We need a guide robot for hospitals. It meets visitors at the entrance, lets them pick a destination on a screen at standing height, talks to them and leads them to the ward. It should have a friendly face. We're a small service-robot builder. Integrators will buy it from us, write their own software and fit up to 20 kg of their own gear inside the body. Plan on 150 a year at a middle price. We can't pay for hardened moulds, and two fitters build it with hand tools.

It works in busy corridors and lifts, so keep it inside 480 mm wide, 500 mm deep, 1.4 m tall and 60 kg empty, and let it turn round within a 650 mm circle. It does 1.2 m/s and runs eight hours on a charge. Loaded, it has to take 5 degree ramps, an 8 mm lift sill and a 20 mm gap, forwards and backwards. It mustn't drive down stairs, or push on once it touches someone. The emergency stop is category 1 to IEC 60204-1, with the power cut not left to software, and brings it to rest within 0.7 m from full speed, loaded, even down the ramp. Without power it stays put on the ramp, yet one nurse must be able to wheel a dead one away without tools.

It charges at our existing wall dock: two sprung contacts on the centre line, 109 and 132 mm above the floor, 29.4 V and 5 A, with an infrared beacon at 156 mm. Nothing that people can touch may be live off the dock. It gets wiped with disinfectant every day, drinks will be spilt on top, and people will lean a hand on it, say 200 N straight down.

---

**What the corridor asks**

The parts should add up to 50 to 53 kg. I use 52.7 kg (517 N) in the sums, and 72.7 kg with the payload. A 5 degree ramp then pulls with 72.7 × 9.81 × sin 5° = 62 N. The harder case is the lift sill, where a small wheel has to be pushed up a lip. The awkward one is a tall, light body that stops quickly. Those two cases pull the suspension in opposite directions.

**Six wheels, with the drive in the middle**

Two driven wheels sit on the middle line with a caster at each corner. The body turns about its own centre and its corners sweep a radius of 276 mm. With the driven axle 155 mm further back and casters at one end only, the far corners would sweep about 405 mm, which is far outside the 650 mm circle.

Six wheels on a stiff chassis don't all reach an uneven floor. With the front casters on an 8 mm sill, a fixed drive axle would hang 8 × 175/310 = 4.5 mm clear. At the foot of the ramp it would hang nearly 7 mm clear. So each drive wheel gets 10 mm of sprung travel each way.

The casters have 75 mm wheels and 20 mm of trail. A 100 mm wheel would reach 70 mm from its swivel, and the skirt is only 63 mm away.

**How hard the springs push**

Each wheel's carrier slides on two upright 12 mm rods, 190 mm apart and in the wheel's own plane, so floor load doesn't tilt it. Long ball bushes keep drive torque from jamming it. Four springs of 2.5 mm wire have a rate of 3.4 N/mm. Fitted 16.5 mm short, they give 56 N each, or 223 N together. With 102 N of wheels and carriers, the tyres carry 325 N and grip with 195 N at a friction of 0.6.

An 8 mm lip asks 0.785 of a caster's load as push. Loaded, the leading pair asks about 160 N forwards and 184 N in reverse, so the springs can't be much softer. They can't be stiffer either. The empty robot's rear casters keep 99 N, which resists 99 × 0.31 = 31 Nm. A stop at 2 m/s², with the centre of mass an estimated 290 mm high, asks 52.7 × 2 × 0.29 = 30.6 Nm and leaves nothing over. The sill limits what the casters may carry, so the driver's quick stop has to be set to 1.5 m/s² instead, which asks 52.7 × 1.5 × 0.29 = 22.9 Nm. The springs' setting sits between grip and tipping.

**Motors and brakes**

A geared motor, with its brake and bearings, would have to fit in the 84 mm between tyre and battery box. I buy 165 mm hub motors with built-in brakes instead, which leaves the middle for the battery. Ramp 62 N, rolling 14 N and gentle acceleration 29 N make 105 N, or 4.3 Nm a wheel. The motor is rated at 5 Nm and peaks at 12. At 139 rpm it gives 1.2 m/s.

The spring-applied brakes hold 2 × 6/0.0825 = 145 N. A flap in a grip on the back pulls a Bowden cable to each brake. Its 25 degrees turn both brake levers by 10, with or without a battery. Let go, and the brakes close.

**Steel below, a light frame above**

An 8 mm steel floor plate carries everything and keeps weight low. It is laser cut, with welded caster pockets. Turned posts carry a 4 mm aluminium plate over the drives, and four 20 mm posts carry a 6 mm deck above that. The tower on the deck is 20 mm slotted aluminium, sawn and screwed together, so integrators can bolt gear along its slots. If the strip of deck between the front posts took the whole payload alone, it would see about 21 MPa.

**Covers without hard moulds**

At 150 a year I vacuum form the covers from ABS, finished at 3 mm, and rout their openings. A single sleeve drawn off upwards with 3 degrees of draft would lose 48 mm a side over the tower's 913 mm. Split into front and rear halves, the draft runs over the depth instead and costs about 8 mm a side. They carry little load, and their holes and gaps leave room for the scatter of formed parts. Small, intricate pieces are sintered in nylon, which needs no tool. The face is one tinted polycarbonate pane with two rings of LEDs shining through.

**Seeing, and touching gently**

A lidar looks out through a 42 mm gap between base and tower. The posts stand behind it and the rear half of the gap is closed, so it sees about 240 degrees. Two depth cameras and four sonars fill in. Four drop sensors look 30 degrees outward and meet the floor about 180 mm beyond where the casters touch it.

The base covers are the bumper. They float on rubber mounts and their band stands 5 mm proud of the tower. Six edge switches lie behind them.

**A top that gets leaned and spilt on**

The 10.1 inch screen tilts 7 degrees to the back, so spills run off. Closed-cell foam seals the top panel against the covers, with a gutter under each shoulder for what passes the seam. Six legs stand the top on the frame. The nylon beam under the front part takes 200 N at mid span: 13.5 Nm on a rib 8 mm wide and 24.4 mm deep is 17 MPa, and sintered nylon breaks at about 45.

The stop button sits in a recess in the back and faces 45 degrees up, so a slap also presses down. The empty robot takes about 60 N on it before the rear casters lift. A level push there would need only 29 N.

**Power, dock and wiring**

The 25.2 V, 30 Ah pack holds 756 Wh. It feeds the driver through a 30 A fuse and a contactor. Gold-plated brass strips meet the dock's contacts. A diode circuit keeps them dead when the robot is away from the dock.

One channel of the stop button commands a quick stop. The other drops a relay a second later, which cuts the contactor and both brake coils with no software between. Motor leads leave through the hollow axles in slack bends for the travel. The tower harness rises behind the lidar through bushed 40 mm holes.

**Building and opening it**

The fitters build the floor plate first, then lower the carriers onto their rods. They draw the upper plate down with the four rod screws, which loads the springs. The tower is built on its deck and bolted on. The top goes on before the tower's covers, because its seal reaches under them. Four screws free the rear base cover and two more the battery's bar; then the pack slides out. Hand tools do it all if suppliers weld the pockets and press in the clinch nuts.

**Check against the brief**

- Size: met, 428 × 454 × 1,254 mm over the bumper band, inside 480 × 500 × 1,400. Turning circle: met, 552 mm of 650.
- Mass: met by estimate, 50 to 53 kg of 60.
- Payload: met with the gear centred on the deck, 21 MPa in the deck, which yields at about 240, and about 120 N on a caster on level floor, rated 600 N. Gear fixed higher or off centre isn't shown: its tipping has to be worked out.
- Speed and ramp: met by the sums above. Gap: met, as a caster sinks 1.4 mm into 20 mm.
- Sill: to be tested. In reverse, 184 N asked against 195 N of grip is thin.
- Eight hours: met by a new pack at an assumed average of 80 W, 9.4 hours. Missed once it has aged to 80% of its capacity, 7.6 hours, so it needs a larger pack or a lower draw.
- Emergency stop: category 1 met by the delayed relay; the distance is to be tested. Down the ramp the grip leaves (195 − 62)/72.7 = 1.8 m/s², more than the 1.5 m/s² that the driver needs. From full speed that stop takes 1.2²/(2 × 1.5) = 0.48 m plus reaction.
- Holding on the ramp: met, 145 N against 62 N. Hand release and wheeling away: to be tested, about 35 N at the flap and, loaded, a pull of 14 N on the level or 76 N up the ramp.
- Stairs: to be tested on dark floors. The robot slows to 0.3 m/s at most in reverse and wherever its camera sees no floor.
- Touch: missed at speed, and on the tower, which has no switches. It stops within the 5 mm stroke only from a 0.07 m/s creep: the switches close after 2.5 mm, and the stop then takes 0.07²/(2 × 1.5) = 1.6 mm, which leaves 12 ms to react. Whether the driver is that quick is to be tested: in the 75 ms that the stop from full speed allows for, the creep alone covers 5 mm, and the skirt goes fully home. It has to slow to that creep near anything it sees, and wherever the sensors don't show the way clear. It pushes on for longer against what it hasn't seen. The tower needs touch strips that give, and the bumper a deeper stroke. The speed it can stop from within the shallower of the two has to be worked out, and then takes the creep's place.
- Dock: met for the strips at 109 and 132 mm, the receiver at 156 mm and no voltage off the dock. To be tested: the strips sit on the floating cover, so the dock's sprung contacts mustn't press it onto the bumper switches.
- Spills, disinfectant on ABS and polycarbonate, and 200 N on the screen or the top's front edge: to be tested.
- Screen: met, 1.24 m up for a standing visitor. Talking: speakers and microphones are fitted; hearing in a busy corridor is to be tested.
- Integrators' software: open. It would run on the computer that reads lidar and cameras, so the control board has to hold the speed limits, and get those sensors' readings by a way that this software can't alter.
- Price: not costed; parts and fitters' hours have to be priced at 150 a year.

Some weak spots remain. About 24 N pushed level at the top lifts two casters of the empty robot, and 17 N does just after reversing. A quick stop in reverse lifts the front pair too, as it asks 22.9 Nm and they resist 21, though only from 0.3 m/s. If power fails at full speed, the brakes ask 145 × 0.29 = 42 Nm and the empty robot nods onto its droop buffers. A quick stop down the ramp asks (79 + 45) × 0.29 = 36 Nm, more than the 31 that the rear casters resist, and does the same. So the casters must move outward, for which the brief leaves 23 mm at each end and 26 mm at each side, shared with the deeper bumper, and the floor needs ballast within the 60 kg. Springs, sill and every push and stop above then have to be worked out again and tested, with the payload too. The casters clear the skirt by 4 mm, less than the bumper's stroke, so one that points outward can rub a skirt pushed fully home. The wider base must clear them by more than its deeper stroke.

The model that follows still has the narrower stance, the shallow bumper and a tower that feels no touch, and it lacks the ballast. Its quick stop is still down as 2 m/s², more than the grip allows down the ramp, and its creep as 0.08 m/s; both have to come down. Both the tipping and the touch changes hold up its release: the robot shouldn't go among visitors until they are built in and tested.

design.py (build123d, millimetres) builds the pieces and their assembly, and ends with product, the parts list, where each made piece names the folder of its shop programs. Its other words: bodies: what moves as one, the first standing still; joins: how the copies of a body hold; joints: a tree, each at 0 in the pose drawn; holds_by: the pair that keeps a setting, or hand, or load; stops: copies that meet at the end of a range; couples: gears, screws, belts and cables; rolls: how it runs on the floor; springs: their two ends; cables: drawn only; order: each copy with the way it comes from, and how far; show: about six seconds of the product at work; along: threaded on before the wire is fixed; carries: the load of its use; yearly: how many are made in a year; spec: the ratings, loads, sizes and flows of such a product; drives: what moves each axis; tools: tool points with their payload. Part 1 of 4:

FILE: design.py
"""Hospital guide robot: a covered tower on a six-wheel base with two sprung hub motors. The visor faces -y."""
import math
from functools import cache

from build123d import *


# Skin
HALF_W, FACE_R, CORNER_R = 209, 1500, 56
HALF_D = 222  # depth
DRAFT = 3  # the sides lean in from the seam
WALL, WALL_PLAY, GLUE, SEAM = 3, 0.07, 0.15, 0.5
DECK_GAP, COLLAR_GAP, COVER_HOLE = 1.2, 1.5, 5.5  # room for the scatter of formed covers
SKIRT_Z, BAND_Z, BLEND_Z, BAND_OUT = 20, 64, 78, 5
GAP_Z, COLLAR_Z, DECK_Z, TOWER_Z, HEIGHT = 235, 277, 335, 341, 1254
COLLAR_LEAN, COLLAR_EDGE = 3, 6  # the lean is the forming tool's draft
TOP_R, TOP_EDGE = 1800, 42
TOP_REAR_R = 480  # the top falls to the back
CAP_W, CAP_L, CAP_R, INSET_Y, CAP_GAP = 322, 344, 20, -116, 0.5
VISOR_W, VISOR_H, VISOR_R, VISOR_Z, VISOR_GAP = 340, 124, 38, 1104, 0.5
EYE_X, EYE_D, EYE_BORE, EYE_LEDS = 95, 92, 76, 36
SLOT_W, SLOT_H, SLOT_Z = 86, 18, 988
WINDOW_W, WINDOW_H, SENSOR_Z, FUNNEL_DEPTH, FUNNEL_LAND = 82, 19, 188, 7, 2
SONAR_X, SONAR_W, SONAR_H = 102, 36, 17
DOCK_EYE_D, DOCK_EYE_Z = 7, 156
STRIP_W, STRIP_H, STRIP_ZS, STRIP_PROUD = 90, 10, (109, 132), 1.5

# Chassis
FLOOR_Z, FLOOR_T, PLATE_T, COVER_Z = 25, 8, 4, 213
FLOOR_CHAMFER, FLOOR_CORNER_R, THREAD_CHAMFER = 0.5, 2, 0.3
FLOOR_TOP, COVER_TOP = FLOOR_Z + FLOOR_T, COVER_Z + PLATE_T
CASTER_X, CASTER_Y, CASTER_H, CASTER_D, CASTER_TRAIL, CASTER_HOLES, CASTER_PLATE_T = 135, 155, 91, 75, 20, 46, 2.5
POCKET_R, POCKET_WALL, POCKET_ARC, POCKET_TURN = 62, 3, 160, 205  # the castor's wheels sweep a radius of 59
TAB_ARC, TAB_TURNS, TAB_PLAY, TAB_SINK = 14, (-60, 0, 60), 0.2, 1
LID_T, LID_SPOT_R, CORNER_TURN, TONGUE_X, FINGER_Y = 6, 46, 45, 102, 120
LID_TOP = CASTER_H + LID_T
POST_D, GAP_POST_D, POST_THREAD = 16, 20, 18
POSTS = [(92, -45), (-92, -45)]
GAP_POSTS = [(s * x, y) for x, y in ((90, -10), (95, 160)) for s in (1, -1)]
NOTCH_X, NOTCH_Y = 128, 76
# The base covers are the bumper: they float on rubber mounts, and give as far as their band stands proud of the tower.
STROKE, SIDE_STROKE, MOUNT_D, MOUNT_H, MOUNT_STUD, MOUNT_THREAD = BAND_OUT, 3, 10, 15, 10, 5.5
BUMPER_L, BUMPER_H, BUMPER_T, BUMPER_AIR, CORNER_SWITCH_X, CORNER_SWITCH_Y = 190, 6, 7, 1, 102, 127
BUMPER_Z, END_INSET, LID_INSET = FLOOR_Z + (FLOOR_T - BUMPER_H) / 2, WALL - BAND_OUT + BUMPER_AIR + BUMPER_T, WALL + BUMPER_AIR + BUMPER_T
FLOAT_INSET = WALL + STROKE + 0.5  # what is fixed keeps so far inside the base covers
LUG_W, LUG_H, LUG_D, LUG_PITCH, LUG_SCREW_IN, LUG_LOW_Y, LUG_HIGH_Y = 26, 12, 18, 12, 11, 96, 40
LUG_LOW_Z, LUG_HIGH_Z = FLOOR_TOP + MOUNT_H + LUG_H / 2, COVER_Z - MOUNT_H - LUG_H / 2

# Drives and suspension
WHEEL_X, WHEEL_D, TYRE_W, RIM_D, AXLE_D, AXLE_FLATS, AXLE_END = 174, 165, 45, 128, 16, 14, -72
AXLE_Z = WHEEL_D / 2
TRAVEL, ROD_Y, ROD_D, ROD_PLAY, PILOT_D, PILOT_L = 10, 95, 12, 0.05, 9, 3.5
BUSH_D, BUSH_L, BUSH_SEAT, GROOVE_D, GROOVE_W, CLIP_D, CLIP_T = 21, 57, 43.4, 20, 1.3, 26, 1.2  # linear ball bush LM12LUU and its circlips
BEAM_IN, BEAM_OUT, BEAM_LOW, EAR_R, BOSS_W, CLAMP_GAP = -70, -44, 27.5, 15, 52, 0.3
BEAM_HIGH, BUSH_Z = BEAM_LOW + BUSH_SEAT, AXLE_Z + BEAM_LOW - (BUSH_L - BUSH_SEAT) / 2
CLAMP_X, CLAMP_W, CLAMP_L, CLAMP_T = (BEAM_IN + BEAM_OUT) / 2, 25, 40, 12
CLAMP_SCREWS = [(CLAMP_X + x, y) for x in (-6, 6) for y in (-13.5, 13.5)]  # tightened crosswise to 1.5 Nm and no more, as they squeeze a hollow axle
RING_D, RING_FLANGE_D, RING_FLANGE_T, RING_SPIGOT, RING_GRIP = 20, 32, 7.8, 5, 0.08
CUP_BORE, CUP_HOLE, CUP_FLOOR, CUP_DEPTH = 28, 20.5, 2, 4
BUFFER_D, BUFFER_BORE, BUFFER_H = 18, 11, 6
SEAT_D, SEAT_FOOT_D, SEAT_FOOT_H = 16, 18, 8
SEAT_H = BUSH_Z - TRAVEL - BUFFER_H - FLOOR_TOP
RING_Z = BUSH_Z + BUSH_L - RING_SPIGOT
RING_H = COVER_Z - BUFFER_H - TRAVEL - RING_Z
# The springs, a matched set of four, put most of the empty robot on the tyres, which so push the castors up a lift sill with or without the payload.
# A robot that is built with its payload may have its cups turned over, which lifts the springs' seats and adds grip for smooth floors.
SPRING_D, SPRING_WIRE, SPRING_COILS, SPRING_FREE = 27, 2.5, 8, 64.5
CUP_Z = RING_Z + RING_FLANGE_T
SPRING_Z = CUP_Z + CUP_FLOOR

# Hand release of the brakes: a flap in a grip on the back pulls a Bowden cable to each brake's lever
BRAKE_ARM, BRAKE_WIRE_X, ADJUSTER_THREAD, ADJUSTER_SEAT, CASING_D, WIRE_D, CASING_HOLE = 60, -52, 14, 11, 5, 1.6, 12
CASINGS = [(s * (WHEEL_X + BRAKE_WIRE_X), BRAKE_ARM) for s in (1, -1)]
RELEASE_Z, GRIP_W, GRIP_DEPTH, GRIP_BELOW, GRIP_CHEEK, CASING_SEAT, GRIP_PLATE_T, GRIP_FEET_PITCH = 790, 110, 52, 42, 13, 22, 3, (98, 46)
FLAP_IN, FLAP_L, FLAP_T, FLAP_ARM, FLAP_LIFT, FLAP_WIRE_X, PIN_D, PIN_L = 45, 43, 10, 24, 25, 48, 4, 16
GRIP_ABOVE = FLAP_L * math.sin(math.radians(FLAP_LIFT))
GRIP_H, GRIP_Y = GRIP_ABOVE + GRIP_BELOW, (GRIP_ABOVE - GRIP_BELOW) / 2

# Electrics in the base
SHEET, BEND_R, PCB_T = 1.5, 1.5, 1.6
BATTERY_W, BATTERY_L, BATTERY_H, BATTERY_Y = 130, 230, 105, 65
SOCKET_Z, SOCKET_NOSE, SOCKET_REACH, SOCKET_HOLES, SOCKET_BACK = 86, (40, 16), 12, 60, 18
PAD_T, BOX_HALF, BOX_H, BOX_FOOT, BOX_FOOT_YS, BOX_LIP = 5.5, BATTERY_W / 2 + 1, BATTERY_H + 5, 86, (-30, 100), 44
BOX_TOP, BOX_FRONT, BOX_BACK = FLOOR_TOP + BOX_H, BATTERY_Y - BATTERY_L / 2 - SHEET, BATTERY_Y + BATTERY_L / 2 + PAD_T
BOX_SCREWS = [(x, y) for x in (-78, 78) for y in (BOX_FOOT_YS[0] + 12, BOX_FOOT_YS[1] - 12)]
BAR_W, BAR_H, BAR_T, BAR_HOLES = 176, 32, 2, 158
DRIVER_Y, DRIVER_HOLES, SWITCHGEAR_X, SWITCHGEAR_Y, SWITCHGEAR_HOLES, TERMINAL_Z, FLANGE_T = 102, (80, 138), 45, -12, 50, 17, 2.5
BOARD_LIFT, BOARD_EDGE = 10, 5
BOARD_Z = FLOOR_TOP + BOARD_LIFT
CONTROL_Y, CONTROL_SIZE, POWER_Y, POWER_SIZE = -172, (124, 64), -97, (124, 80)
CONTROL_PLUGS = {"left front drop": (30, -26), "left front sonar": (15, -26), "dock": (0, -26), "right front sonar": (-15, -26), "right front drop": (-30, -26),
                 "left rear drop": (56, -8), "left rear sonar": (56, 8), "right rear drop": (-56, -8), "right rear sonar": (-56, 8),
                 "front bumper": (44, -26), "rear bumper": (42, 26), "supply": (24, 26), "host": (8, 26), "driver": (-8, 26), "eyes": (-24, 26)}
POWER_PLUGS = {"battery": (-34, -33), "switch": (-19, -31), "computer": (-5, -33), "stop": (9, -33), "control": (41, -33), "coil": (55, -19),
               "left brake": (55, -5), "right brake": (-12, -2), "strips": (-55, -18), "charger": (-55, 4)}
# The drop sensors look down and out from under the collar, and see the floor 180 mm or more ahead of the castors.
DROP_X, DROP_INSET, DROP_TILT, DROP_SPLAY, DROP_RISE, DROP_BORE, DROP_HOLES = 140, 15.5, 30, 12, 9, 10, 34
DROP_SLOT, DROP_HATCH, DROP_HATCH_AT = (18, 32), (52, 32), (135, 168)
SERVICE_W, SERVICE_H, SERVICE_R, SERVICE_PLAY, SERVICE_DEPTH, WELL = 240, 45, 11, (SIDE_STROKE + 1, 2.5), 16, (84, 34)
SERVICE_SWITCH_X, SERVICE_EAR_X, SERVICE_EAR_Y, SERVICE_EAR_T, REAR_SONAR_X = 20, 51, 198, 6, 86
LIDAR_Y, LIDAR_D, LIDAR_BASE_H, LIDAR_HOLES = -135, 70, 28, 60
CAMERA_BACK, CAMERA_DROP, CAMERA_HOLES, BRACKET_HOLES = 184, 25, 45, 92
PANEL_HOLE, PANEL_KEY, PANEL_T, BARREL_L = 22.3, (3.2, 24.1), 4, 40  # hole and keyway to IEC 60947-5-1
RECESS_Z, RECESS_W, RECESS_LAND, RECESS_DEPTH, STOP_UP_SLOPE, STOP_HOLE, STOP_TRAVEL, BACKING_T = 1095, 64, 14, 50, 30, 25, 4, 3
HARNESS_Y, HARNESS_D, TIE_HOLES, TIE_D = 90, 40, 56, 5
LINER_Z, LINER_STEP_Y = GAP_Z + 2 + WALL, -8
ISLAND_Z, ISLAND = 274, [(0, -85), (183, -2), (174, 188), (-174, 188), (-183, -2)]
LINER_SCREWS = [(s * x, y) for x, y in ((70, -122), (170, -55), (100, 202)) for s in (1, -1)]
APRON_SCREWS = [(s * x, y) for x, y in ((140, -165), (50, -197)) for s in (1, -1)]
COLLAR_SCREWS = [(x, y) for x in (-165, 165) for y in (-90, 90)]
PANE_W, PANE_H, PANE_T = 92, 26, 2
STRIP_DEPTH, STRIP_SCREWS, INSULATOR_BACK = 12, 50, 17
TERMINAL_T, TERMINAL_X, TERMINAL_L, WAVE_T = 0.8, 8, 14, 0.5
BOND_SCREW = (-75, -100)  # holds the lug of the chassis bond under the cover plate; its seat and thread are masked from the anodising

# Tower frame and what it carries
PROFILE, PROFILE_BORE, FRAME, FRAME_TOP, END_THREAD = 20, 4.2, 135, 1190, 14
RAIL_L = 2 * FRAME - PROFILE
CROSS_ZS, SIDE_ZS, COVER_POST_ZS = (420, SLOT_Z + CAMERA_DROP + PROFILE / 2), (560, FRAME_TOP - PROFILE / 2), (380, 700, 965)
STRAP_H, STRAP_T, STRAP_HOLE, FACE_POST_X = 24, 2, 8, 110
CAP_LEG_Y, CAP_BEAM_Y, WASHER_T, TRAY_SCREW_X = 100, -BRACKET_HOLES / 2, 0.8, 70
CAP_BOSS_Z = FRAME_TOP + WASHER_T + 35
TRAY_Z, TRAY_HALF, TRAY_FRONT, TRAY_BACK = CROSS_ZS[0] + PROFILE / 2, 115, -150, 185
COMPUTER_Y, COMPUTER_HOLES, PORT_Z = -45, (196, 90), 25
FAN, FAN_T, FAN_HOLES, FAN_Z = 80, 25, 71.5, 54
SPEAKER_X, SPEAKER_Z, SPEAKER_HOLES, PANEL_H, PANEL_SCREWS = 65, 900, 86, 100, 60
VENT_W, VENT_PITCH = 5, 11
VENTS = [(x, z + VENT_PITCH * (k - (n - 1) / 2), length) for x, z, length, n in ((0, TRAY_Z + FAN_Z, 80, 7), (-SPEAKER_X, SPEAKER_Z, 56, 5), (SPEAKER_X, SPEAKER_Z, 56, 5)) for k in range(n)]
SCREEN_Y, SCREEN_TILT, SCREEN_SINK, SCREEN_CUT, SCREEN_HOLES = 64, 7, 13, (258, 178), (196, 100)
GLASS, GLASS_T, DISPLAY, DISPLAY_T, SCREEN_FLOOR, GASKET_T, GASKET_ROOM = (246, 166), 2, (230, 150), 12, 2.5, 1.5, 1  # a 10.1 inch 16:10 module is 229.5 x 149
SEAL_IN, SEAL_OUT, SEAL_T, SEAL_ROOM, LEDGE_IN, LEDGE_OUT, LEDGE_T = 4, 6, 6, 4, 13.5, 7, 3
GUTTER_X, GUTTER_TOP, GUTTER_LOW, GUTTER_T = 158, 1224, 1203, 6
MIC_Y, MIC_Z, MIC_HOLES, MIC_PORTS, MIC_BOOT = -140, 1234, 100, (24, 72), 6
EYE_BOARD_D, EYE_BOARD_IN, EYE_SCREW_R, EYE_RING_IN, EYE_RING_T, EYE_PLUG_X = 102, 19.5, 26, 10, 6, 9
SEAM_STRIP_Z, SEAM_STRIP_L, SEAM_STRIP_W, SEAM_STRIP_T, BASE_STRIP_Z, BASE_STRIP_L = 350, 820, 30, 1.5, 63, 120
ANTENNA_Y, ANTENNA_Z = -70, 1100

CORE = {3: 2.5, 4: 3.3, 5: 4.2, 6: 5, 8: 6.8}
CLEAR = {3: 3.4, 4: 4.5, 5: 5.5, 6: 6.6, 8: 9}
PITCH = {3: 0.5, 4: 0.7, 5: 0.8, 6: 1, 8: 1.25, 22: 1}
CLINCH_HOLE = {4: 5.4, 5: 6.4}
UP, DOWN, FRONT, BACK, LEFT, RIGHT = (0, 0, 1), (0, 0, -1), (0, -1, 0), (0, 1, 0), (1, 0, 0), (-1, 0, 0)
BASE = (Align.CENTER, Align.CENTER, Align.MIN)
HUNG = (Align.CENTER, Align.CENTER, Align.MAX)
LEAN = math.radians(DRAFT)


# Places

def aim(at, way, across=None):
    return Plane(origin=at, x_dir=across, z_dir=way).location


def grid(width, length, x=0, y=0):
    return [(x + i * width / 2, y + j * length / 2) for i in (1, -1) for j in (1, -1)]


def pair(width, x=0, y=0):
    return [(x + width / 2, y), (x - width / 2, y)]


def on_face(x, z, side=-1, inset=0):
    """On the crowned front (-1) or back (1): z points out of the skin and y up."""
    turn = math.degrees(math.asin(x / FACE_R)) * -side
    return Rot(0, 0, 90 + 90 * side) * Pos(0, FACE_R - HALF_D, z) * Rot(0, 0, turn) * aim((0, inset - FACE_R, 0), FRONT, LEFT)


def on_side(way, y, z, inset=0):
    """On the left (1) or right (-1) side: z points out of the skin and y up."""
    out = Vector(way * math.cos(LEAN), math.copysign(math.sin(LEAN), y), 0)
    return aim(Vector(way * (HALF_W - abs(y) * math.tan(LEAN)), y, z) - out * inset, out, Vector(UP).cross(out))


def lug_places(side):
    """The two low and the two high lugs of a base cover; x points away from the seam."""
    rows = (LUG_LOW_Y, LUG_LOW_Z, BAND_OUT), (LUG_HIGH_Y, LUG_HIGH_Z, 0)
    return [on_side(way, side * y, z, WALL + GLUE - out) * Rot(0, 0, 90 - 90 * way * side) for y, z, out in rows for way in (1, -1)]


def mount_spots(high):
    places = [place for side in (-1, 1) for place in (lug_places(side)[2:] if high else lug_places(side)[:2])]
    return [tuple((place * Pos(LUG_PITCH, 0, -LUG_SCREW_IN)).position)[:2] for place in places]


def wedge_place(way, side):
    """On the floor of the collar, where a drop sensor's beam crosses it; y points the way the beam leans."""
    splay, rise = math.radians(DROP_SPLAY), WALL + GLUE
    out = Vector(way * math.sin(splay), side * math.cos(splay), 0)
    mouth = on_face(way * DROP_X, COLLAR_Z, side, DROP_INSET).position
    return aim(mouth + (Vector(UP) - out * math.tan(math.radians(DROP_TILT))) * rise, UP, out.cross(Vector(UP)))


def spots(frame, points):
    return [tuple((frame * Pos(x, y)).position)[:2] for x, y in points]


def at_casters(turn, z=0):
    """A frame at each castor, its x turned as at the left rear one and mirrored to the others."""
    cos, sin = math.cos(math.radians(turn)), math.sin(math.radians(turn))
    return [aim((x, y, z), UP, (math.copysign(1, x) * cos, math.copysign(1, y) * sin, 0)) for x, y in CASTERS]


def board_holes(size, y=0):
    return grid(size[0] - 2 * BOARD_EDGE, size[1] - 2 * BOARD_EDGE, 0, y)


RODS = grid(2 * WHEEL_X, 2 * ROD_Y)
CASTERS = grid(2 * CASTER_X, 2 * CASTER_Y)
UPRIGHTS = grid(2 * FRAME, 2 * FRAME)
DRIVES = [Pos(WHEEL_X, 0, AXLE_Z), Pos(-WHEEL_X, 0, AXLE_Z) * Rot(0, 0, 180)]
HUBS = [drive * aim((0, 0, 0), LEFT, BACK) for drive in DRIVES]
EYES = [on_face(x, VISOR_Z) for x in (EYE_X, -EYE_X)]
EYE_SCREWS = [(EYE_SCREW_R * math.sin(a), EYE_SCREW_R * math.cos(a)) for a in map(math.radians, (0, 120, 240))]
SONARS = [on_face(x, SENSOR_Z) for x in (SONAR_X, -SONAR_X)]
REAR_SONARS = [on_face(x, SENSOR_Z, 1) for x in (REAR_SONAR_X, -REAR_SONAR_X)]
SERVICE = on_face(0, SENSOR_Z, 1)
SERVICE_SEATS = [SERVICE * Pos(x, 0, -SERVICE_DEPTH) for x in (-SERVICE_SWITCH_X, SERVICE_SWITCH_X)]
SERVICE_SCREWS = pair(2 * SERVICE_EAR_X, 0, SERVICE_EAR_Y)
STOP_SEAT = on_face(0, RECESS_Z - RECESS_LAND / 2, 1, RECESS_DEPTH) * Rot(-45, 0, 0) * Pos(0, -STOP_UP_SLOPE)
BACKING = STOP_SEAT * Pos(0, 0, -WALL - GLUE - BACKING_T)
GRIP, GRIP_BACK = on_face(0, RELEASE_Z, 1), HALF_D - FRAME - PROFILE / 2
GRIP_PLATE, GRIP_FEET, FLAP = GRIP * Pos(0, GRIP_Y, -GRIP_BACK), grid(*GRIP_FEET_PITCH, 0, GRIP_Y), GRIP * Pos(0, 0, -FLAP_IN)
FLAP_PINS = [FLAP * aim((s * (GRIP_W - PIN_L) / 2, 0, 0), (s, 0, 0)) for s in (1, -1)]
LIDS = [aim((x, y, CASTER_H + LID_T / 2), (0, 0, x * y), (x, 0, 0)) for x, y in CASTERS]  # two lie the other way up
POCKET_POSTS = [at for frame in at_casters(CORNER_TURN) for at in spots(frame, [(-LID_SPOT_R, 0)])]
WEDGES = [wedge_place(way, side) for way, side in grid(2, 2)]
DROP_SEAT = Rot(DROP_TILT, 0, 0) * Pos(0, 0, DROP_RISE)
DROPS = [wedge * DROP_SEAT for wedge in WEDGES]
SOCKET = aim((0, BOX_FRONT, FLOOR_TOP + SOCKET_Z), FRONT, LEFT)
BAR = aim((0, BOX_BACK, FLOOR_TOP + SOCKET_Z), BACK, RIGHT)
BRACKETS = [Pos(0, y - FRAME, z + CAMERA_DROP) for y, z in ((STROKE, SENSOR_Z), (0, SLOT_Z))]
SCREEN = Pos(0, SCREEN_Y, HEIGHT - SCREEN_SINK) * Rot(-SCREEN_TILT, 0, 0)
BOARD_SCREWS = board_holes(CONTROL_SIZE, CONTROL_Y) + board_holes(POWER_SIZE, POWER_Y)
BOX_NUTS = grid(*DRIVER_HOLES, 0, DRIVER_Y) + grid(2 * SWITCHGEAR_X, SWITCHGEAR_HOLES, 0, SWITCHGEAR_Y)
SPEAKER_SCREWS = pair(SPEAKER_HOLES, SPEAKER_X) + pair(SPEAKER_HOLES, -SPEAKER_X)
TRAY_SCREWS = grid(2 * TRAY_SCREW_X, 2 * FRAME)
PANEL = aim((0, FRAME + PROFILE / 2, SPEAKER_Z), BACK, RIGHT)
FAN_FACE = aim((0, TRAY_BACK, FAN_Z), BACK, RIGHT)
STRAPS = [aim((0, -FRAME - PROFILE / 2, z), FRONT, LEFT) for z in COVER_POST_ZS]
POST_FEET = {1: (FRAME, FRAME + PROFILE / 2), -1: (FACE_POST_X, FRAME + PROFILE / 2 + STRAP_T)}


def post_pad(side):
    """Where a post of the front (-1) or rear (1) cover ends, seen from its foot."""
    x, y = POST_FEET[side]
    return aim((x, -y, 0), FRONT, LEFT).inverse() * on_face(x, 0, inset=WALL + GLUE)


def post_places(side):
    x, y = POST_FEET[side]
    return [aim((way * x, side * y, z), (0, side, 0), (way, 0, 0)) for z in COVER_POST_ZS for way in (1, -1)]


def rear_cover_screws():
    return [place * post_pad(1) * Pos(0, 0, WALL + GLUE) for place in post_places(1)]


def base_screws(side):
    return [place * Pos(0, 0, WALL + GLUE) for place in lug_places(side)]


# Outlines and bodies that the covers are cut from

def corner(inset):
    """Where the side begins at the seam, where it meets the corner's arc, and where that meets the crowned face."""
    sin, cos, start, reach = math.sin(LEAN), math.cos(LEAN), HALF_W - inset / math.cos(LEAN), FACE_R - CORNER_R
    px, py = start - (CORNER_R - inset) * cos, FACE_R - HALF_D - (CORNER_R - inset) * sin
    along = py * cos - px * sin
    run = math.sqrt(along**2 - px**2 - py**2 + reach**2) - along
    grow = (FACE_R - inset) / reach
    return (start, 0), (start - run * sin, run * cos), ((px - run * sin) * grow, (py + run * cos) * grow + HALF_D - FACE_R)


@cache
def plan(inset, side=0, past=20):
    """The outline from above; with side, the front (-1) or rear (1) half, run on past the seam."""
    seam, flank, face = corner(inset)
    if side:
        seam = (seam[0] + past * math.tan(LEAN), -past)
    with BuildSketch() as outline:
        with BuildLine():
            for s in [side] if side else [1, -1]:
                a, b, c, d, e, f = [(m * s * x, s * y) for m, row in ((1, (seam, flank, face)), (-1, (face, flank, seam))) for x, y in row]
                Line(a, b)
                RadiusArc(b, c, inset - CORNER_R)
                RadiusArc(c, d, inset - FACE_R)
                RadiusArc(d, e, inset - CORNER_R)
                Line(e, f)
                if side:
                    Line(f, a)
        make_face()
    return outline.sketch


def prism(sketch, z0, z1):
    with BuildPart() as body:
        extrude(Pos(0, 0, z0) * sketch, amount=z1 - z0, dir=UP)
    return body.part


@cache
def rounded(width, height, radius=None):
    with BuildSketch() as outline:
        RectangleRounded(width, height, radius) if radius else SlotOverall(width, height)
    return outline.sketch


def through_wall(sketch, x, z, side=-1):
    """A cutter through the front or back wall, along the pull of its forming tool."""
    return aim((x, 0, z), (0, side, 0), LEFT) * prism(sketch, HALF_D - 60, HALF_D + 20)


def beyond_seam(side, gap=SEAM):
    return Solid.make_box(600, 400, 1500, Plane((-300, gap if side > 0 else -400 - gap, -100)))


@cache
def sky(inset, front=TOP_R, rear=TOP_REAR_R):
    """All that lies above the crowned top."""
    axis = Axis((0, 0, HEIGHT - TOP_R), BACK)
    crown = lambda y, r: (y, HEIGHT - r + math.sqrt((r - inset) ** 2 - y * y))
    with BuildPart() as body:
        with BuildSketch(Plane.YZ):
            with BuildLine():
                a, crest, b = crown(-260, front), crown(0, front), crown(260, rear)
                if front == rear:
                    ThreePointArc(a, crest, b)
                else:
                    RadiusArc(a, crest, front - inset)
                    RadiusArc(crest, b, rear - inset)
                Polyline(b, (b[0], HEIGHT + 100), (a[0], HEIGHT + 100), a)
            make_face()
        revolve(axis=axis, revolution_arc=24)
    return body.part.rotate(axis, -12)


def top_layer(sketch, outer, inner):
    """A piece of the crowned top, between two depths under the skin."""
    return (prism(sketch, FRAME_TOP - 20, HEIGHT + 10) & sky(inner)) - sky(outer)


def dent(inset, width, height, depth, radius):
    """A recess in the skin with a flat floor and walls at 45 degrees."""
    grow = 2 * inset * math.tan(math.pi / 8)
    with BuildPart() as body:
        with BuildSketch(Plane.XY.offset(-depth - inset)):
            SlotOverall(width + grow, height + grow)
        extrude(amount=depth + inset + 2, taper=-45)
        fillet(body.faces().sort_by(Axis.Z)[0].edges(), radius + inset)
    return body.part


@cache
def tower_body(inset, side, z0):
    radius = TOP_R if side < 0 else TOP_REAR_R
    with BuildPart() as body:
        add(prism(plan(inset, side), z0, HEIGHT + 20))
        add(sky(inset, radius, radius), mode=Mode.SUBTRACT)
        fillet([e for e in body.faces().sort_by(Axis.Z)[-1].edges() if side * e.center().Y > 0], TOP_EDGE - inset)
        if side > 0:  # keeps the stop button inside the skin; it faces up at 45 degrees, so that a slap presses the castors down
            add(on_face(0, RECESS_Z, 1) * dent(inset, RECESS_W + RECESS_LAND, RECESS_LAND, RECESS_DEPTH, 4), mode=Mode.SUBTRACT)
    return body.part


@cache
def base_body(inset, side, z0, z1):
    drop = inset * math.tan(math.atan2(BAND_OUT, BLEND_Z - BAND_Z) / 2)
    levels = [(z0, inset - BAND_OUT), (BAND_Z - drop, inset - BAND_OUT), (BLEND_Z - drop, inset), (z1, inset)]
    with BuildPart() as body:
        loft([Pos(0, 0, z) * plan(i, side) for z, i in levels], ruled=True)
        if side < 0:
            add(on_face(0, SENSOR_Z) * dent(inset, WINDOW_W + 2 * FUNNEL_LAND, WINDOW_H + 2 * FUNNEL_LAND, FUNNEL_DEPTH, 2), mode=Mode.SUBTRACT)
    return body.part


@cache
def collar_body(inset, z1):
    def section(z):
        with BuildSketch() as outline:
            add(plan(inset + (DECK_Z - z) * math.tan(math.radians(COLLAR_LEAN))))
            fillet([v for v in outline.vertices() if abs(v.Y) < 0.01], 150 - inset)
        return Pos(0, 0, z) * outline.sketch
    with BuildPart() as body:
        loft([section(COLLAR_Z + inset), section(z1)], ruled=True)
        fillet(body.faces().sort_by(Axis.Z)[0].edges(), COLLAR_EDGE - inset)
    return body.part


@cache
def liner_body(out, size=520):
    """The liner's floor with the island that hides the posts; out is 0 on the tool and WALL on the outside."""
    floor = LINER_Z - WALL + out
    with BuildPart() as body:
        with BuildSketch(Plane.XY.offset(floor)):
            Polygon(*ISLAND, align=None)
            if out:
                offset(amount=out * math.tan(math.radians(42.5)), kind=Kind.INTERSECTION)
        extrude(amount=ISLAND_Z - LINER_Z, taper=5)
        fillet([e for e in body.edges() if e.bounding_box().size.Z > 1], 36 + out)
        fillet(body.faces().sort_by(Axis.Z)[-1].edges(), 5 + out)
        with Locations((0, 0, floor)):
            Box(size, size, 20, align=HUNG)
        fillet([e for e in body.edges() if abs(e.center().Z - floor) < 0.01 and max(abs(e.center().X), abs(e.center().Y)) < size / 2 - 1], 6 - out)
    return body.part


def wall_backing(inset, width, height, depth, radius=4):
    """A pad that lies against the inside of a crowned face; z = 0 is the skin."""
    with BuildPart() as pad:
        add(prism(rounded(width, height, radius), -depth, 5))
        with Locations((0, 0, -FACE_R)):
            Cylinder(FACE_R - inset, height + 20, rotation=(90, 0, 0), mode=Mode.INTERSECT)
    return pad.part


def folded(*line):
    """The section of a sheet with square bends, from the corners of its middle line."""
    points = [Vector(*p) for p in line]
    ways = [(b - a).normalized() for a, b in zip(points, points[1:])]
    lefts = [Vector(-w.Y, w.X) * SHEET / 2 for w in ways]
    shifts = [lefts[0], *(a + b for a, b in zip(lefts, lefts[1:])), lefts[-1]]
    with BuildSketch() as section:
        Polygon(*[p - s for p, s in zip(points, shifts)], *[p + s for p, s in zip(points, shifts)][::-1], align=None)
        for p, s, a, b in zip(points[1:], shifts[1:], ways, ways[1:]):
            inward = s * a.cross(b).Z
            fillet(section.vertices().sort_by_distance(p + inward)[0], BEND_R)
            fillet(section.vertices().sort_by_distance(p - inward)[0], BEND_R + SHEET)
    return section.sketch


def turned(*profile):
    """A solid of revolution about z from (radius, z) corners."""
    with BuildPart() as body:
        with BuildSketch(Plane.XZ):
            Polygon(*profile, align=None)
        revolve(axis=Axis.Z)
    return body.part


def tapped(size, depth):
    """A blind tapped hole that runs down from z = 0, drilled three pitches deeper."""
    core, end = CORE[size] / 2, depth + 3 * PITCH[size]
    return turned((0, 0), (size / 2, 0), (size / 2, -depth), (core, -depth), (core, -end), (0, -end - core * math.tan(math.radians(20))))


def drilled(*rows):
    """Round holes for a plate's sketch: (diameter, places)."""
    with BuildSketch() as holes:
        for diameter, places in rows:
            with Locations(*places):
                Circle(diameter / 2)
    return holes.sketch


def panel_hole():
    """The hole of a 22 mm switch, with the keyway that keeps it from turning."""
    with BuildSketch() as hole:
        Circle(PANEL_HOLE / 2)
        Rectangle(PANEL_KEY[0], PANEL_KEY[1] - PANEL_HOLE / 2, align=(Align.CENTER, Align.MIN))
    return hole.sketch


def rim_band(outer, inner, left, right, near=0):
    """The strip of the rear half between two depths under the skin, from x = left to right and beyond y = near."""
    with BuildSketch() as band:
        add(plan(outer))
        add(plan(inner), mode=Mode.SUBTRACT)
        with Locations((left, near)):
            Rectangle(right - left, 2 * HALF_D, align=Align.MIN, mode=Mode.INTERSECT)
    return band.sketch


# Covers

def make_front_cover():
    with BuildPart() as cover:
        add(tower_body(0, -1, TOWER_Z + SEAM) & beyond_seam(-1))
        add(tower_body(WALL, -1, TOWER_Z - 20), mode=Mode.SUBTRACT)
        add(through_wall(rounded(VISOR_W, VISOR_H, VISOR_R), 0, VISOR_Z), mode=Mode.SUBTRACT)
        add(through_wall(rounded(SLOT_W, SLOT_H), 0, SLOT_Z), mode=Mode.SUBTRACT)
        add(prism(rounded(CAP_W, CAP_L, CAP_R), FRAME_TOP, HEIGHT + 10), mode=Mode.SUBTRACT)
    return cover.part


def grip_window():
    """The opening in the rear cover that the grip looks through."""
    out = WALL + COLLAR_GAP
    return rounded(GRIP_W + 2 * out, GRIP_H + 2 * out, 3 + out)


def make_rear_cover():
    with BuildPart() as cover:
        add(tower_body(0, 1, TOWER_Z + SEAM) & beyond_seam(1))
        add(tower_body(WALL, 1, TOWER_Z - 20), mode=Mode.SUBTRACT)
        add(prism(rounded(CAP_W, CAP_L, CAP_R), FRAME_TOP, HEIGHT + 10), mode=Mode.SUBTRACT)
        add([through_wall(rounded(length, VENT_W), x, z, 1) for x, z, length in VENTS], mode=Mode.SUBTRACT)
        add(through_wall(grip_window(), 0, RELEASE_Z + GRIP_Y, 1), mode=Mode.SUBTRACT)
        with Locations(STOP_SEAT):
            Hole(STOP_HOLE / 2, 8)
        with Locations(*rear_cover_screws()):
            Hole(COVER_HOLE / 2, 8)
    return cover.part


def base_openings():
    """(outline, x, z) of each opening in the front of the base."""
    return [(rounded(WINDOW_W, WINDOW_H), 0, SENSOR_Z), *((rounded(SONAR_W, SONAR_H), x, SENSOR_Z) for x in (SONAR_X, -SONAR_X)),
            *((rounded(STRIP_W + 1, STRIP_H + 1), 0, z) for z in STRIP_ZS)]


def make_front_base_cover():
    with BuildPart() as cover:
        add(base_body(0, -1, SKIRT_Z, GAP_Z) & beyond_seam(-1))
        add(base_body(WALL, -1, 0, GAP_Z + 20), mode=Mode.SUBTRACT)
        add([through_wall(*opening) for opening in base_openings()], mode=Mode.SUBTRACT)
        with Locations(on_face(0, DOCK_EYE_Z)):
            Hole(DOCK_EYE_D / 2, 8)
        with Locations(*base_screws(-1)):  # in the sides
            Hole(COVER_HOLE / 2, 8)
    return cover.part


def drop_slots():
    """(x, z) where the beams of the rear drop sensors cross the rear base cover."""
    run = DROP_INSET - WALL / 2
    return pair(2 * (DROP_X + run * math.sin(math.radians(DROP_SPLAY))), 0, COLLAR_Z - run / math.tan(math.radians(DROP_TILT)))


def make_rear_base_cover():  # closes the rear half of the lidar gap
    with BuildPart() as cover:
        add(base_body(0, 1, SKIRT_Z, COLLAR_Z - COLLAR_GAP) & beyond_seam(1))
        add(base_body(WALL, 1, 0, COLLAR_Z + 20), mode=Mode.SUBTRACT)
        add(through_wall(rounded(SERVICE_W, SERVICE_H, SERVICE_R), 0, SENSOR_Z, 1), mode=Mode.SUBTRACT)
        add([through_wall(rounded(*DROP_SLOT, 6), x, z, 1) for x, z in drop_slots()], mode=Mode.SUBTRACT)
        with Locations(*base_screws(1)):
            Hole(COVER_HOLE / 2, 8)
    return cover.part


COLLAR_HOLES = [(GAP_POST_D + 2, GAP_POSTS), (HARNESS_D + 4, [(0, HARNESS_Y)]), (CASING_HOLE + 2, CASINGS)]


def make_collar():
    with BuildPart() as collar:
        add(collar_body(0, DECK_Z - DECK_GAP))
        add(collar_body(WALL, DECK_Z + 10), mode=Mode.SUBTRACT)
        add(prism(drilled(*COLLAR_HOLES, (CLEAR[4], COLLAR_SCREWS)), COLLAR_Z - 1, DECK_Z), mode=Mode.SUBTRACT)
        with Locations(*DROPS):  # in the underside
            Cylinder(DROP_BORE / 2, 2 * DROP_RISE, align=HUNG, mode=Mode.SUBTRACT)
    return collar.part


@cache
def make_sensor_wedge():  # bonded in the collar over a pin through both bores
    with BuildPart() as wedge:
        with BuildSketch():
            with Locations((0, -3)):
                RectangleRounded(DROP_HOLES + 8, 19, 4)
        extrude(amount=2 * DROP_RISE)
        split(bisect_by=Plane(DROP_SEAT), keep=Keep.BOTTOM)
        add(DROP_SEAT * prism(drilled((DROP_BORE, [(0, 0)]), (2.3, pair(DROP_HOLES))), -2 * DROP_RISE, 0), mode=Mode.SUBTRACT)
    return wedge.part


LINER_LIDAR_D = LIDAR_D + 4


def gap_floor(side):
    """Ahead of (-1) or behind (1) the lidar's axis, parted so that the lidar slides out. It roofs the front base cover's rim, and stands off the rear one."""
    with BuildSketch() as outline:
        add(plan(SEAM))
        with Locations((0, LINER_STEP_Y - HALF_D)):
            Rectangle(4 * HALF_W, 2 * HALF_D, mode=Mode.INTERSECT)
        add(plan(FLOAT_INSET))
        fillet([v for v in outline.vertices() if abs(v.Y - LINER_STEP_Y) < 0.01 and abs(v.X) < HALF_W - FLOAT_INSET], 5.5)
        with Locations((0, LIDAR_Y + side * (HALF_D + SEAM / 2))):
            Rectangle(4 * HALF_W, 2 * HALF_D, mode=Mode.INTERSECT)
        with Locations((0, LIDAR_Y)):
            Circle(LINER_LIDAR_D / 2, mode=Mode.SUBTRACT)
    return outline.sketch


def make_gap_liner():
    with BuildPart() as liner:
        add(liner_body(WALL) & prism(gap_floor(1), LINER_Z - WALL - 5, COLLAR_Z))
        add(liner_body(0), mode=Mode.SUBTRACT)
        add(prism(drilled(*COLLAR_HOLES, (CLEAR[4], LINER_SCREWS)), COVER_TOP, COLLAR_Z), mode=Mode.SUBTRACT)
    return liner.part


def make_lidar_apron():
    with BuildPart() as apron:
        extrude(gap_floor(-1), amount=WALL, dir=UP)
        add(prism(drilled((CLEAR[4], APRON_SCREWS)), 0, WALL), mode=Mode.SUBTRACT)
    return apron.part


def top_outline(y0, y1):
    """The part of the opening in the top that lies between y0 and y1."""
    with BuildSketch() as outline:
        RectangleRounded(CAP_W - 2 * CAP_GAP, CAP_L - 2 * CAP_GAP, CAP_R - CAP_GAP)
        with Locations((0, (y0 + y1) / 2)):
            Rectangle(CAP_W, y1 - y0, mode=Mode.INTERSECT)
    return outline.sketch


def make_top_cap():
    with BuildPart() as cap:
        add(top_layer(top_outline(INSET_Y + CAP_GAP, CAP_L), 0, WALL))
        add(prism(Pos(0, SCREEN_Y) * rounded(*SCREEN_CUT, 8), FRAME_TOP, HEIGHT + 10), mode=Mode.SUBTRACT)
    return cap.part


def cap_boss(x, y):
    with BuildPart() as boss:
        with Locations((x, y, CAP_BOSS_Z)):
            Cylinder(6, HEIGHT - CAP_BOSS_Z, align=BASE)
            Cylinder(5 / 2, 7, align=BASE, mode=Mode.SUBTRACT)
        add(sky(WALL + 1), mode=Mode.SUBTRACT)
    return boss.part


def opening_band(inside, outside):
    """A band along the edge of the opening in the top."""
    with BuildSketch() as outline:
        RectangleRounded(CAP_W + 2 * outside, CAP_L + 2 * outside, CAP_R + outside)
        RectangleRounded(CAP_W - 2 * inside, CAP_L - 2 * inside, CAP_R - inside, mode=Mode.SUBTRACT)
    return outline.sketch


SPACER_BAND, SPACER_DEPTHS = (LEDGE_IN, -SEAL_IN - 0.5), (WALL + GLUE, WALL + SEAL_ROOM - GLUE)
LEDGE_BAND, LEDGE_DEPTHS = (LEDGE_IN, LEDGE_OUT), (WALL + SEAL_ROOM, WALL + SEAL_ROOM + LEDGE_T)


def make_seal_spacer():  # bonded under the edge of cap and inset
    with BuildPart() as spacer:
        add(top_layer(opening_band(*SPACER_BAND), *SPACER_DEPTHS))
    return spacer.part


def make_seal_ledge():  # bonded under the spacer, it reaches under the covers and backs the whole width of the seal
    with BuildPart() as ledge:
        add(top_layer(opening_band(*LEDGE_BAND), *LEDGE_DEPTHS))
    return ledge.part


def make_cap_seal():  # covers and cap squeeze it by a third; washers under the cap's legs set that to the covers' height
    floor = WALL + SEAL_ROOM
    with BuildPart() as seal:
        add(top_layer(opening_band(SEAL_IN, SEAL_OUT), floor - SEAL_T, floor))
    return seal.part


@cache
def make_shoulder_gutter():
    """Stands on a seam strip, catches what comes through the seam over the shoulder, and lets it out through the seam in the flank."""
    foot, wall = SEAM_STRIP_Z + SEAM_STRIP_L, HALF_W - WALL - GLUE
    with BuildPart() as gutter:
        with BuildSketch(Plane.XZ):
            Polygon((GUTTER_X, GUTTER_TOP), (GUTTER_X, GUTTER_TOP - GUTTER_T), (wall - 3, GUTTER_LOW - GUTTER_T), (wall - 3, foot), (wall, foot), (wall, GUTTER_LOW), align=None)
        extrude(amount=SEAM_STRIP_W / 2, both=True)
        with BuildSketch(Plane.XZ):
            Polygon((GUTTER_X + 2, GUTTER_TOP), (GUTTER_X + 2, GUTTER_TOP - 4), (wall, GUTTER_LOW - 3), (wall, GUTTER_TOP), align=None)
        extrude(amount=SEAM_STRIP_W / 2 - 2, both=True, mode=Mode.SUBTRACT)
        add(prism(plan(WALL + GLUE), foot, HEIGHT), mode=Mode.INTERSECT)
    return gutter.part


def make_top_inset():
    ports = [at for pitch in MIC_PORTS for at in pair(pitch, 0, MIC_Y)]
    with BuildPart() as inset:
        add(top_layer(top_outline(-CAP_L, INSET_Y), 0, WALL + 0.5))
        add(top_layer(opening_band(LEDGE_IN + 0.3, LEDGE_OUT), WALL, 2 * WALL), mode=Mode.SUBTRACT)
        add(top_layer(Pos(0, INSET_Y + 9) * rounded(CAP_W - 2 * LEDGE_IN - 1, 30, 6), WALL + GLUE, WALL + 2.5))  # tongue under the cap
        add([cap_boss(x, y) for x, y in pair(2 * FRAME, 0, -CAP_LEG_Y)])
        add(prism(drilled((8, pair(MIC_HOLES, 0, MIC_Y))), MIC_Z, HEIGHT) - sky(WALL))
        add(prism(drilled((8, ports)), MIC_Z + MIC_BOOT, HEIGHT) - sky(WALL))  # seats for the microphones' boots
        add(prism(drilled((2.3, pair(MIC_HOLES, 0, MIC_Y))), MIC_Z, MIC_Z + 9), mode=Mode.SUBTRACT)
        add(prism(drilled((2, ports)), MIC_Z, HEIGHT), mode=Mode.SUBTRACT)  # microphone ports
    return inset.part


def make_cap_beam():  # takes a hand that leans on the top
    centre = Pos(0, CAP_BEAM_Y)
    with BuildPart() as beam:
        add(top_layer(centre * rounded(2 * FRAME + 20, 30, 6), WALL + GLUE, WALL + 2.5))
        add(prism(centre * rounded(2 * FRAME - 8, 8, 1), CAP_BOSS_Z, HEIGHT) - sky(WALL + 1))
        add([cap_boss(x, y) for x, y in pair(2 * FRAME, 0, CAP_BEAM_Y)])
    return beam.part

def screen_surround():
    """The glass lies on a gasket, flush with the rim's lower end, so that what is spilt runs off the back."""
    centre, rim = Pos(0, SCREEN_Y), rounded(SCREEN_CUT[0] - 1, SCREEN_CUT[1] - 1, 7.5)
    column = prism(centre * rim, FRAME_TOP, HEIGHT + 10)
    with BuildPart() as frame:
        add(column - sky(0))
        add(column & SCREEN * prism(rounded(CAP_W, CAP_W, CAP_R), -DISPLAY_T, 0))
        split(bisect_by=Plane(SCREEN).offset(-DISPLAY_T - SCREEN_FLOOR), keep=Keep.TOP)
        add(top_layer(centre * rounded(2 * FRAME + 20, SCREEN_CUT[1] + 10, 14), WALL + GLUE, WALL + 2.5))
        add([cap_boss(x, y) for x, y in pair(2 * FRAME, 0, CAP_LEG_Y)])
        add(SCREEN * prism(rounded(GLASS[0] + 1, GLASS[1] + 1, 4.5), -GLASS_T - GASKET_ROOM, 40), mode=Mode.SUBTRACT)
        add(SCREEN * prism(rounded(DISPLAY[0] + 1, DISPLAY[1] + 1, 2), -DISPLAY_T, 0), mode=Mode.SUBTRACT)
        add(SCREEN * prism(rounded(SCREEN_HOLES[0] - 20, DISPLAY[1] - 10, 10) + drilled((CLEAR[3], grid(*SCREEN_HOLES))), -40, 0), mode=Mode.SUBTRACT)
    return frame.part


def make_screen_gasket():  # closed-cell foam, squeezed by a third
    with BuildPart() as gasket:
        with BuildSketch():
            RectangleRounded(*GLASS, 4)
            RectangleRounded(DISPLAY[0] + 2, DISPLAY[1] + 2, 2, mode=Mode.SUBTRACT)
        extrude(amount=GASKET_T)
    return gasket.part


def make_screen_frame():  # built on the plane of the screen's glass
    with BuildPart() as frame:
        add(SCREEN.inverse() * screen_surround())
    return frame.part


def face_layer(sketch, outer, inner):
    """A piece of the face at the visor, between two depths under the skin."""
    span = VISOR_Z - VISOR_H, VISOR_Z + VISOR_H
    return (prism(plan(outer, -1), *span) & through_wall(sketch, 0, VISOR_Z)) - prism(plan(inner, -1), *span)


VISOR_OUTLINE = VISOR_W - 2 * VISOR_GAP, VISOR_H - 2 * VISOR_GAP, VISOR_R - VISOR_GAP


def make_visor():
    """One tinted pane; the eyes shine through it."""
    with BuildPart() as visor:
        add(face_layer(rounded(*VISOR_OUTLINE), 0, WALL))
    return visor.part


def eye_ring(play=0):
    with BuildSketch() as ring:
        Circle(EYE_D / 2 + play)
        Circle(EYE_BORE / 2 - play, mode=Mode.SUBTRACT)
    return ring.sketch


LED_R = (EYE_D + EYE_BORE) / 4


def make_face_frame():
    """The dark ground behind the visor; carries the light rings and the eye boards."""
    with BuildPart() as frame:
        add(face_layer(rounded(VISOR_W + 20, VISOR_H + 20, VISOR_R + 10), WALL + GLUE, 2 * WALL))
        for eye in EYES:
            add(eye * prism(drilled((EYE_BOARD_D, [(0, 0)])), -EYE_RING_IN - 2, -5))
            add(eye * prism(drilled((EYE_BORE - 8, [(0, 0)])), -EYE_BOARD_IN, -6.5), mode=Mode.SUBTRACT)
            add(eye * prism(drilled((7, EYE_SCREWS)), -EYE_BOARD_IN, -6))
            add(eye * prism(eye_ring(0.3), -EYE_RING_IN, 1), mode=Mode.SUBTRACT)
            add(eye * prism(drilled((2.3, EYE_SCREWS)), -EYE_BOARD_IN, -7.5), mode=Mode.SUBTRACT)
            with Locations(eye * Pos(0, 0, -EYE_RING_IN)):
                with PolarLocations(LED_R, EYE_LEDS):
                    Hole(2.5, 3)
    return frame.part


@cache
def make_eye_ring():
    with BuildPart() as ring:
        extrude(eye_ring(), amount=EYE_RING_T)
    return ring.part


@cache
def make_camera_pane():
    with BuildPart() as pane:
        extrude(rounded(PANE_W, PANE_H), amount=PANE_T)
    return pane.part


SONAR_BACK, SONAR_PITCH, SONAR_HOLES, EAR_T = 12, 18, 46, 3


@cache
def make_sonar_bezel():
    with BuildPart() as bezel:
        add(wall_backing(WALL + GLUE, SONAR_HOLES + 10, SONAR_H + 8, SONAR_BACK))
        add(prism(rounded(SONAR_W - 1, SONAR_H - 0.6), -SONAR_BACK, 0))
        add(prism(drilled((12.4, pair(SONAR_PITCH))), -SONAR_BACK, 0), mode=Mode.SUBTRACT)
        add(prism(drilled((2.3, pair(SONAR_HOLES))), -SONAR_BACK, -4.5), mode=Mode.SUBTRACT)
    return bezel.part


def make_service_panel():
    """Hangs under the cover plate and looks through the rear base cover, which so floats, and comes off without a lead. Switch and socket are sunk in a well."""
    top, field = COVER_Z - SENSOR_Z, (SERVICE_W - 2 * SERVICE_PLAY[0], SERVICE_H - 2 * SERVICE_PLAY[1])
    local = SERVICE.inverse()
    with BuildPart() as panel:
        add(wall_backing(FLOAT_INSET, SERVICE_W + 10, 2 * top, SERVICE_DEPTH))
        add(wall_backing(0, *field, SERVICE_DEPTH, SERVICE_R - SIDE_STROKE))
        add(prism(rounded(WELL[0] + 2 * WALL, WELL[1] + 2 * WALL, 8), -SERVICE_DEPTH - PANEL_T, -SERVICE_DEPTH))
        add(prism(rounded(*WELL, 5), -SERVICE_DEPTH, 1), mode=Mode.SUBTRACT)
        with Locations(*[(x, top - SERVICE_EAR_T / 2, -SERVICE_DEPTH) for x, _ in SERVICE_SCREWS]):
            Box(16, SERVICE_EAR_T, 2 * (HALF_D - SERVICE_DEPTH - SERVICE_EAR_Y), align=HUNG)
        with Locations(*[local * Pos(x, y, COVER_Z) for x, y in SERVICE_SCREWS]):
            Cylinder(CLEAR[4] / 2, SERVICE_EAR_T, align=HUNG, mode=Mode.SUBTRACT)
        for seat in (local * place for place in REAR_SONARS):
            add(seat * prism(rounded(SONAR_HOLES + 11, 21, 3), -SONAR_BACK, -6))
            add(seat * prism(rounded(SONAR_HOLES + 11, 21, 3), -SERVICE_DEPTH - PANEL_T, -SONAR_BACK), mode=Mode.SUBTRACT)
            add(seat * prism(drilled((12.4, pair(SONAR_PITCH))), -SONAR_BACK, 1), mode=Mode.SUBTRACT)
            add(seat * prism(drilled((2.3, pair(SONAR_HOLES))), -SONAR_BACK, -4.5), mode=Mode.SUBTRACT)
        add([local * seat * prism(panel_hole(), -PANEL_T, 0) for seat in SERVICE_SEATS], mode=Mode.SUBTRACT)
    return panel.part


def make_contact_insulator():
    middle = sum(STRIP_ZS) / 2
    with BuildPart() as block:
        add(wall_backing(WALL + GLUE, STRIP_W + 14, STRIP_ZS[1] - STRIP_ZS[0] + 24, INSULATOR_BACK))
        add(Pos(0, DOCK_EYE_Z - middle - 5) * wall_backing(WALL + GLUE, 24, 28, INSULATOR_BACK))
        for z in STRIP_ZS:
            add(prism(Pos(0, z - middle) * rounded(STRIP_W + 0.6, STRIP_H + 0.6), STRIP_PROUD - STRIP_DEPTH, 0), mode=Mode.SUBTRACT)
            add(prism(drilled((CLEAR[4], pair(STRIP_SCREWS, 0, z - middle))), -INSULATOR_BACK, 0), mode=Mode.SUBTRACT)
            add(prism(Pos(TERMINAL_X / 2, z - middle) * rounded(24, STRIP_H + 0.6), -INSULATOR_BACK, 0), mode=Mode.SUBTRACT)  # the lead's lug lies on the brass itself
        add(prism(drilled((DOCK_EYE_D - 0.2, [(0, DOCK_EYE_Z - middle)])), -INSULATOR_BACK, 0), mode=Mode.SUBTRACT)
    return block.part


STRIP_THREAD, STRIP_HOLES = 6.5, [*pair(STRIP_SCREWS), (0, 0)]


@cache
def make_charging_strip():
    with BuildPart() as strip:
        extrude(rounded(STRIP_W, STRIP_H), amount=STRIP_DEPTH)
        with Locations(*[aim((x, y, 0), DOWN) for x, y in STRIP_HOLES]):
            add(tapped(4, STRIP_THREAD), mode=Mode.SUBTRACT)
    return strip.part


INSERT_DEPTH = 12


def insert_bore(size):
    """A drilled hole for a heat-set insert, with room for the screw's tip."""
    r = size / 2 + 0.5
    return turned((0, 1), (r, 1), (r, -INSERT_DEPTH), (0, -INSERT_DEPTH - r / math.tan(math.radians(118 / 2))))


def mitred_post(side):
    with BuildPart() as post:
        extrude(rounded(PROFILE, PROFILE, 2), amount=post_pad(side).position.Z + 5)
        split(bisect_by=Plane(post_pad(side)), keep=Keep.BOTTOM)
        with Locations(aim((0, 0, 0), DOWN)):
            add(insert_bore(5), mode=Mode.SUBTRACT)
    return post.part


@cache
def make_face_post():  # bonded into the front cover in a jig that stands on the cover's trimmed edges
    return mitred_post(-1)


@cache
def make_cover_post():
    with BuildPart() as post:
        add(mitred_post(1))
        with Locations(post_pad(1)):
            add(insert_bore(4), mode=Mode.SUBTRACT)
    return post.part


@cache
def make_base_lug():  # screwed to a rubber mount, it takes one screw of a base cover
    with BuildPart() as lug:
        with Locations((LUG_PITCH / 2, 0)):
            Box(LUG_W, LUG_H, LUG_D, align=HUNG)
        add(insert_bore(4), mode=Mode.SUBTRACT)
        with Locations(aim((LUG_PITCH, 0, -LUG_SCREW_IN), BACK)):
            Cylinder(CLEAR[4] / 2, LUG_H, mode=Mode.SUBTRACT)
    return lug.part


SEAM_STRIP = [(x - abs(y) * math.tan(LEAN), y) for x, ys in ((0, (-1, 0, 1)), (-SEAM_STRIP_T, (1, 0, -1))) for y in (k * SEAM_STRIP_W / 2 for k in ys)]


def seam_strip(length):  # bonded in a front cover, it hooks behind the rear one
    with BuildPart() as strip:
        with BuildSketch():
            Polygon(*SEAM_STRIP, align=None)
        extrude(amount=length)
    return strip.part


@cache
def make_seam_strip():
    return seam_strip(SEAM_STRIP_L)


@cache
def make_base_seam_strip():
    return seam_strip(BASE_STRIP_L)


def make_switch_backing():  # spreads a blow on the stop switch, keys it and seats its nut
    with BuildPart() as backing:
        extrude(rounded(RECESS_W - 4, 46, 6) - panel_hole(), amount=BACKING_T)
    return backing.part


def make_grip_pocket():
    """Stands on the frame and looks through the rear cover. The flap rests on its two cheeks, which seat the casings, and lifts to its roof."""
    middle, wire_z, foot = Pos(0, GRIP_Y), FLAP_ARM - FLAP_IN, GRIP_PLATE_T - GRIP_BACK
    with BuildPart() as pocket:
        add(wall_backing(0, GRIP_W + 2 * WALL, GRIP_H + 2 * WALL, GRIP_DEPTH + WALL, 3 + WALL).moved(middle))
        add(wall_backing(WALL + COLLAR_GAP, GRIP_W + 2 * WALL + 10, GRIP_H + 2 * WALL + 10, 8, 11).moved(middle))
        add(prism(drilled((12, GRIP_FEET)), foot, -GRIP_DEPTH))
        with Locations(aim((0, 0, -FLAP_IN), LEFT)):
            Cylinder(FLAP_T / 2, GRIP_W + PIN_L)
        add(middle * prism(rounded(GRIP_W, GRIP_H, 0.5), -GRIP_DEPTH, 1), mode=Mode.SUBTRACT)
        with Locations(*[(x, -GRIP_BELOW, wire_z) for x, _ in pair(GRIP_W - GRIP_CHEEK)]):
            Box(GRIP_CHEEK, GRIP_BELOW - FLAP_T / 2, 18, align=(Align.CENTER, Align.MIN, Align.CENTER))
        with Locations(*[aim((x, -CASING_SEAT, wire_z), BACK) for x, _ in pair(2 * FLAP_WIRE_X)]):
            Cylinder(CASING_D / 2 + 0.25, GRIP_BELOW, align=HUNG, mode=Mode.SUBTRACT)
            Cylinder(WIRE_D, CASING_SEAT, align=BASE, mode=Mode.SUBTRACT)
        with Locations(aim((0, 0, -FLAP_IN), LEFT)):
            Cylinder(PIN_D / 2 + 0.1, GRIP_W + PIN_L, mode=Mode.SUBTRACT)
        add(prism(drilled((3.4, GRIP_FEET)), foot, foot + 14), mode=Mode.SUBTRACT)
    return pocket.part


def make_grip_plate():  # spans the rear uprights
    with BuildPart() as plate:
        extrude(rounded(2 * FRAME + PROFILE, GRIP_FEET_PITCH[1] + 16, 5), amount=GRIP_PLATE_T)
        add(prism(drilled((CLEAR[4], pair(2 * FRAME) + grid(*GRIP_FEET_PITCH))), 0, GRIP_PLATE_T), mode=Mode.SUBTRACT)
    return plate.part


def make_release_lever():
    """The flap in the grip, about its hinge. Fingers lift it with about 35 N and hook behind its lip to draw the robot; let go, the brakes' springs take it back."""
    r, half = FLAP_T / 2, GRIP_W / 2 - 0.5
    with BuildPart() as flap:
        with BuildSketch(Plane.YZ):
            Polygon((r, 0), (0, FLAP_L), (-r - 6, FLAP_L), (-r - 6, FLAP_L - 4), (-r, FLAP_L - 6), (-r, 0), align=None)
            Circle(r)
        extrude(amount=half, both=True)
        with Locations(*[aim((s * half, 0, 0), (s, 0, 0)) for s in (1, -1)]):
            Cylinder(PIN_D / 2 + 0.25, PIN_L / 2 + 1, align=HUNG, mode=Mode.SUBTRACT)
        with Locations(*[aim((x, -1, FLAP_ARM), BACK) for x, _ in pair(2 * FLAP_WIRE_X)]):  # seats of the wires' nipples
            Cylinder(2.75, FLAP_T, align=BASE, mode=Mode.SUBTRACT)
            Cylinder(WIRE_D / 2 + 0.4, FLAP_T, align=HUNG, mode=Mode.SUBTRACT)
    return flap.part


# Chassis

FLOOR_HOLES = [(CLEAR[6], POSTS)]
FLOOR_THREADS = [(4, BOX_SCREWS + mount_spots(False)), (3, BOARD_SCREWS)]
COVER_THREADS, LIDAR_SCREWS = [(4, LINER_SCREWS + APRON_SCREWS + mount_spots(True) + [BOND_SCREW])], grid(LIDAR_HOLES, LIDAR_HOLES, 0, LIDAR_Y)
COVER_HOLES = [(CLEAR[3], LIDAR_SCREWS), (CLINCH_HOLE[4], SERVICE_SCREWS)]
DECK_THREADS = [(4, COLLAR_SCREWS)]
CORNER, CASTER_SCREWS = Rot(0, 0, CORNER_TURN), grid(CASTER_HOLES, CASTER_HOLES)
LID_THREADS = [(5, CASTER_SCREWS)]
POCKET_OUT, TAB_HALF = POCKET_R + POCKET_WALL, math.radians(TAB_ARC / 2)


def tab_notches(inner, outer):
    """What takes the three tabs of a pocket ring, between two radii."""
    with BuildSketch() as notches:
        with Locations(*[Rot(0, 0, turn) * Pos((inner + outer) / 2, 0) for turn in TAB_TURNS]):
            Rectangle(outer - inner, 2 * POCKET_OUT * math.sin(TAB_HALF) + 2 * TAB_PLAY)
    return notches.sketch
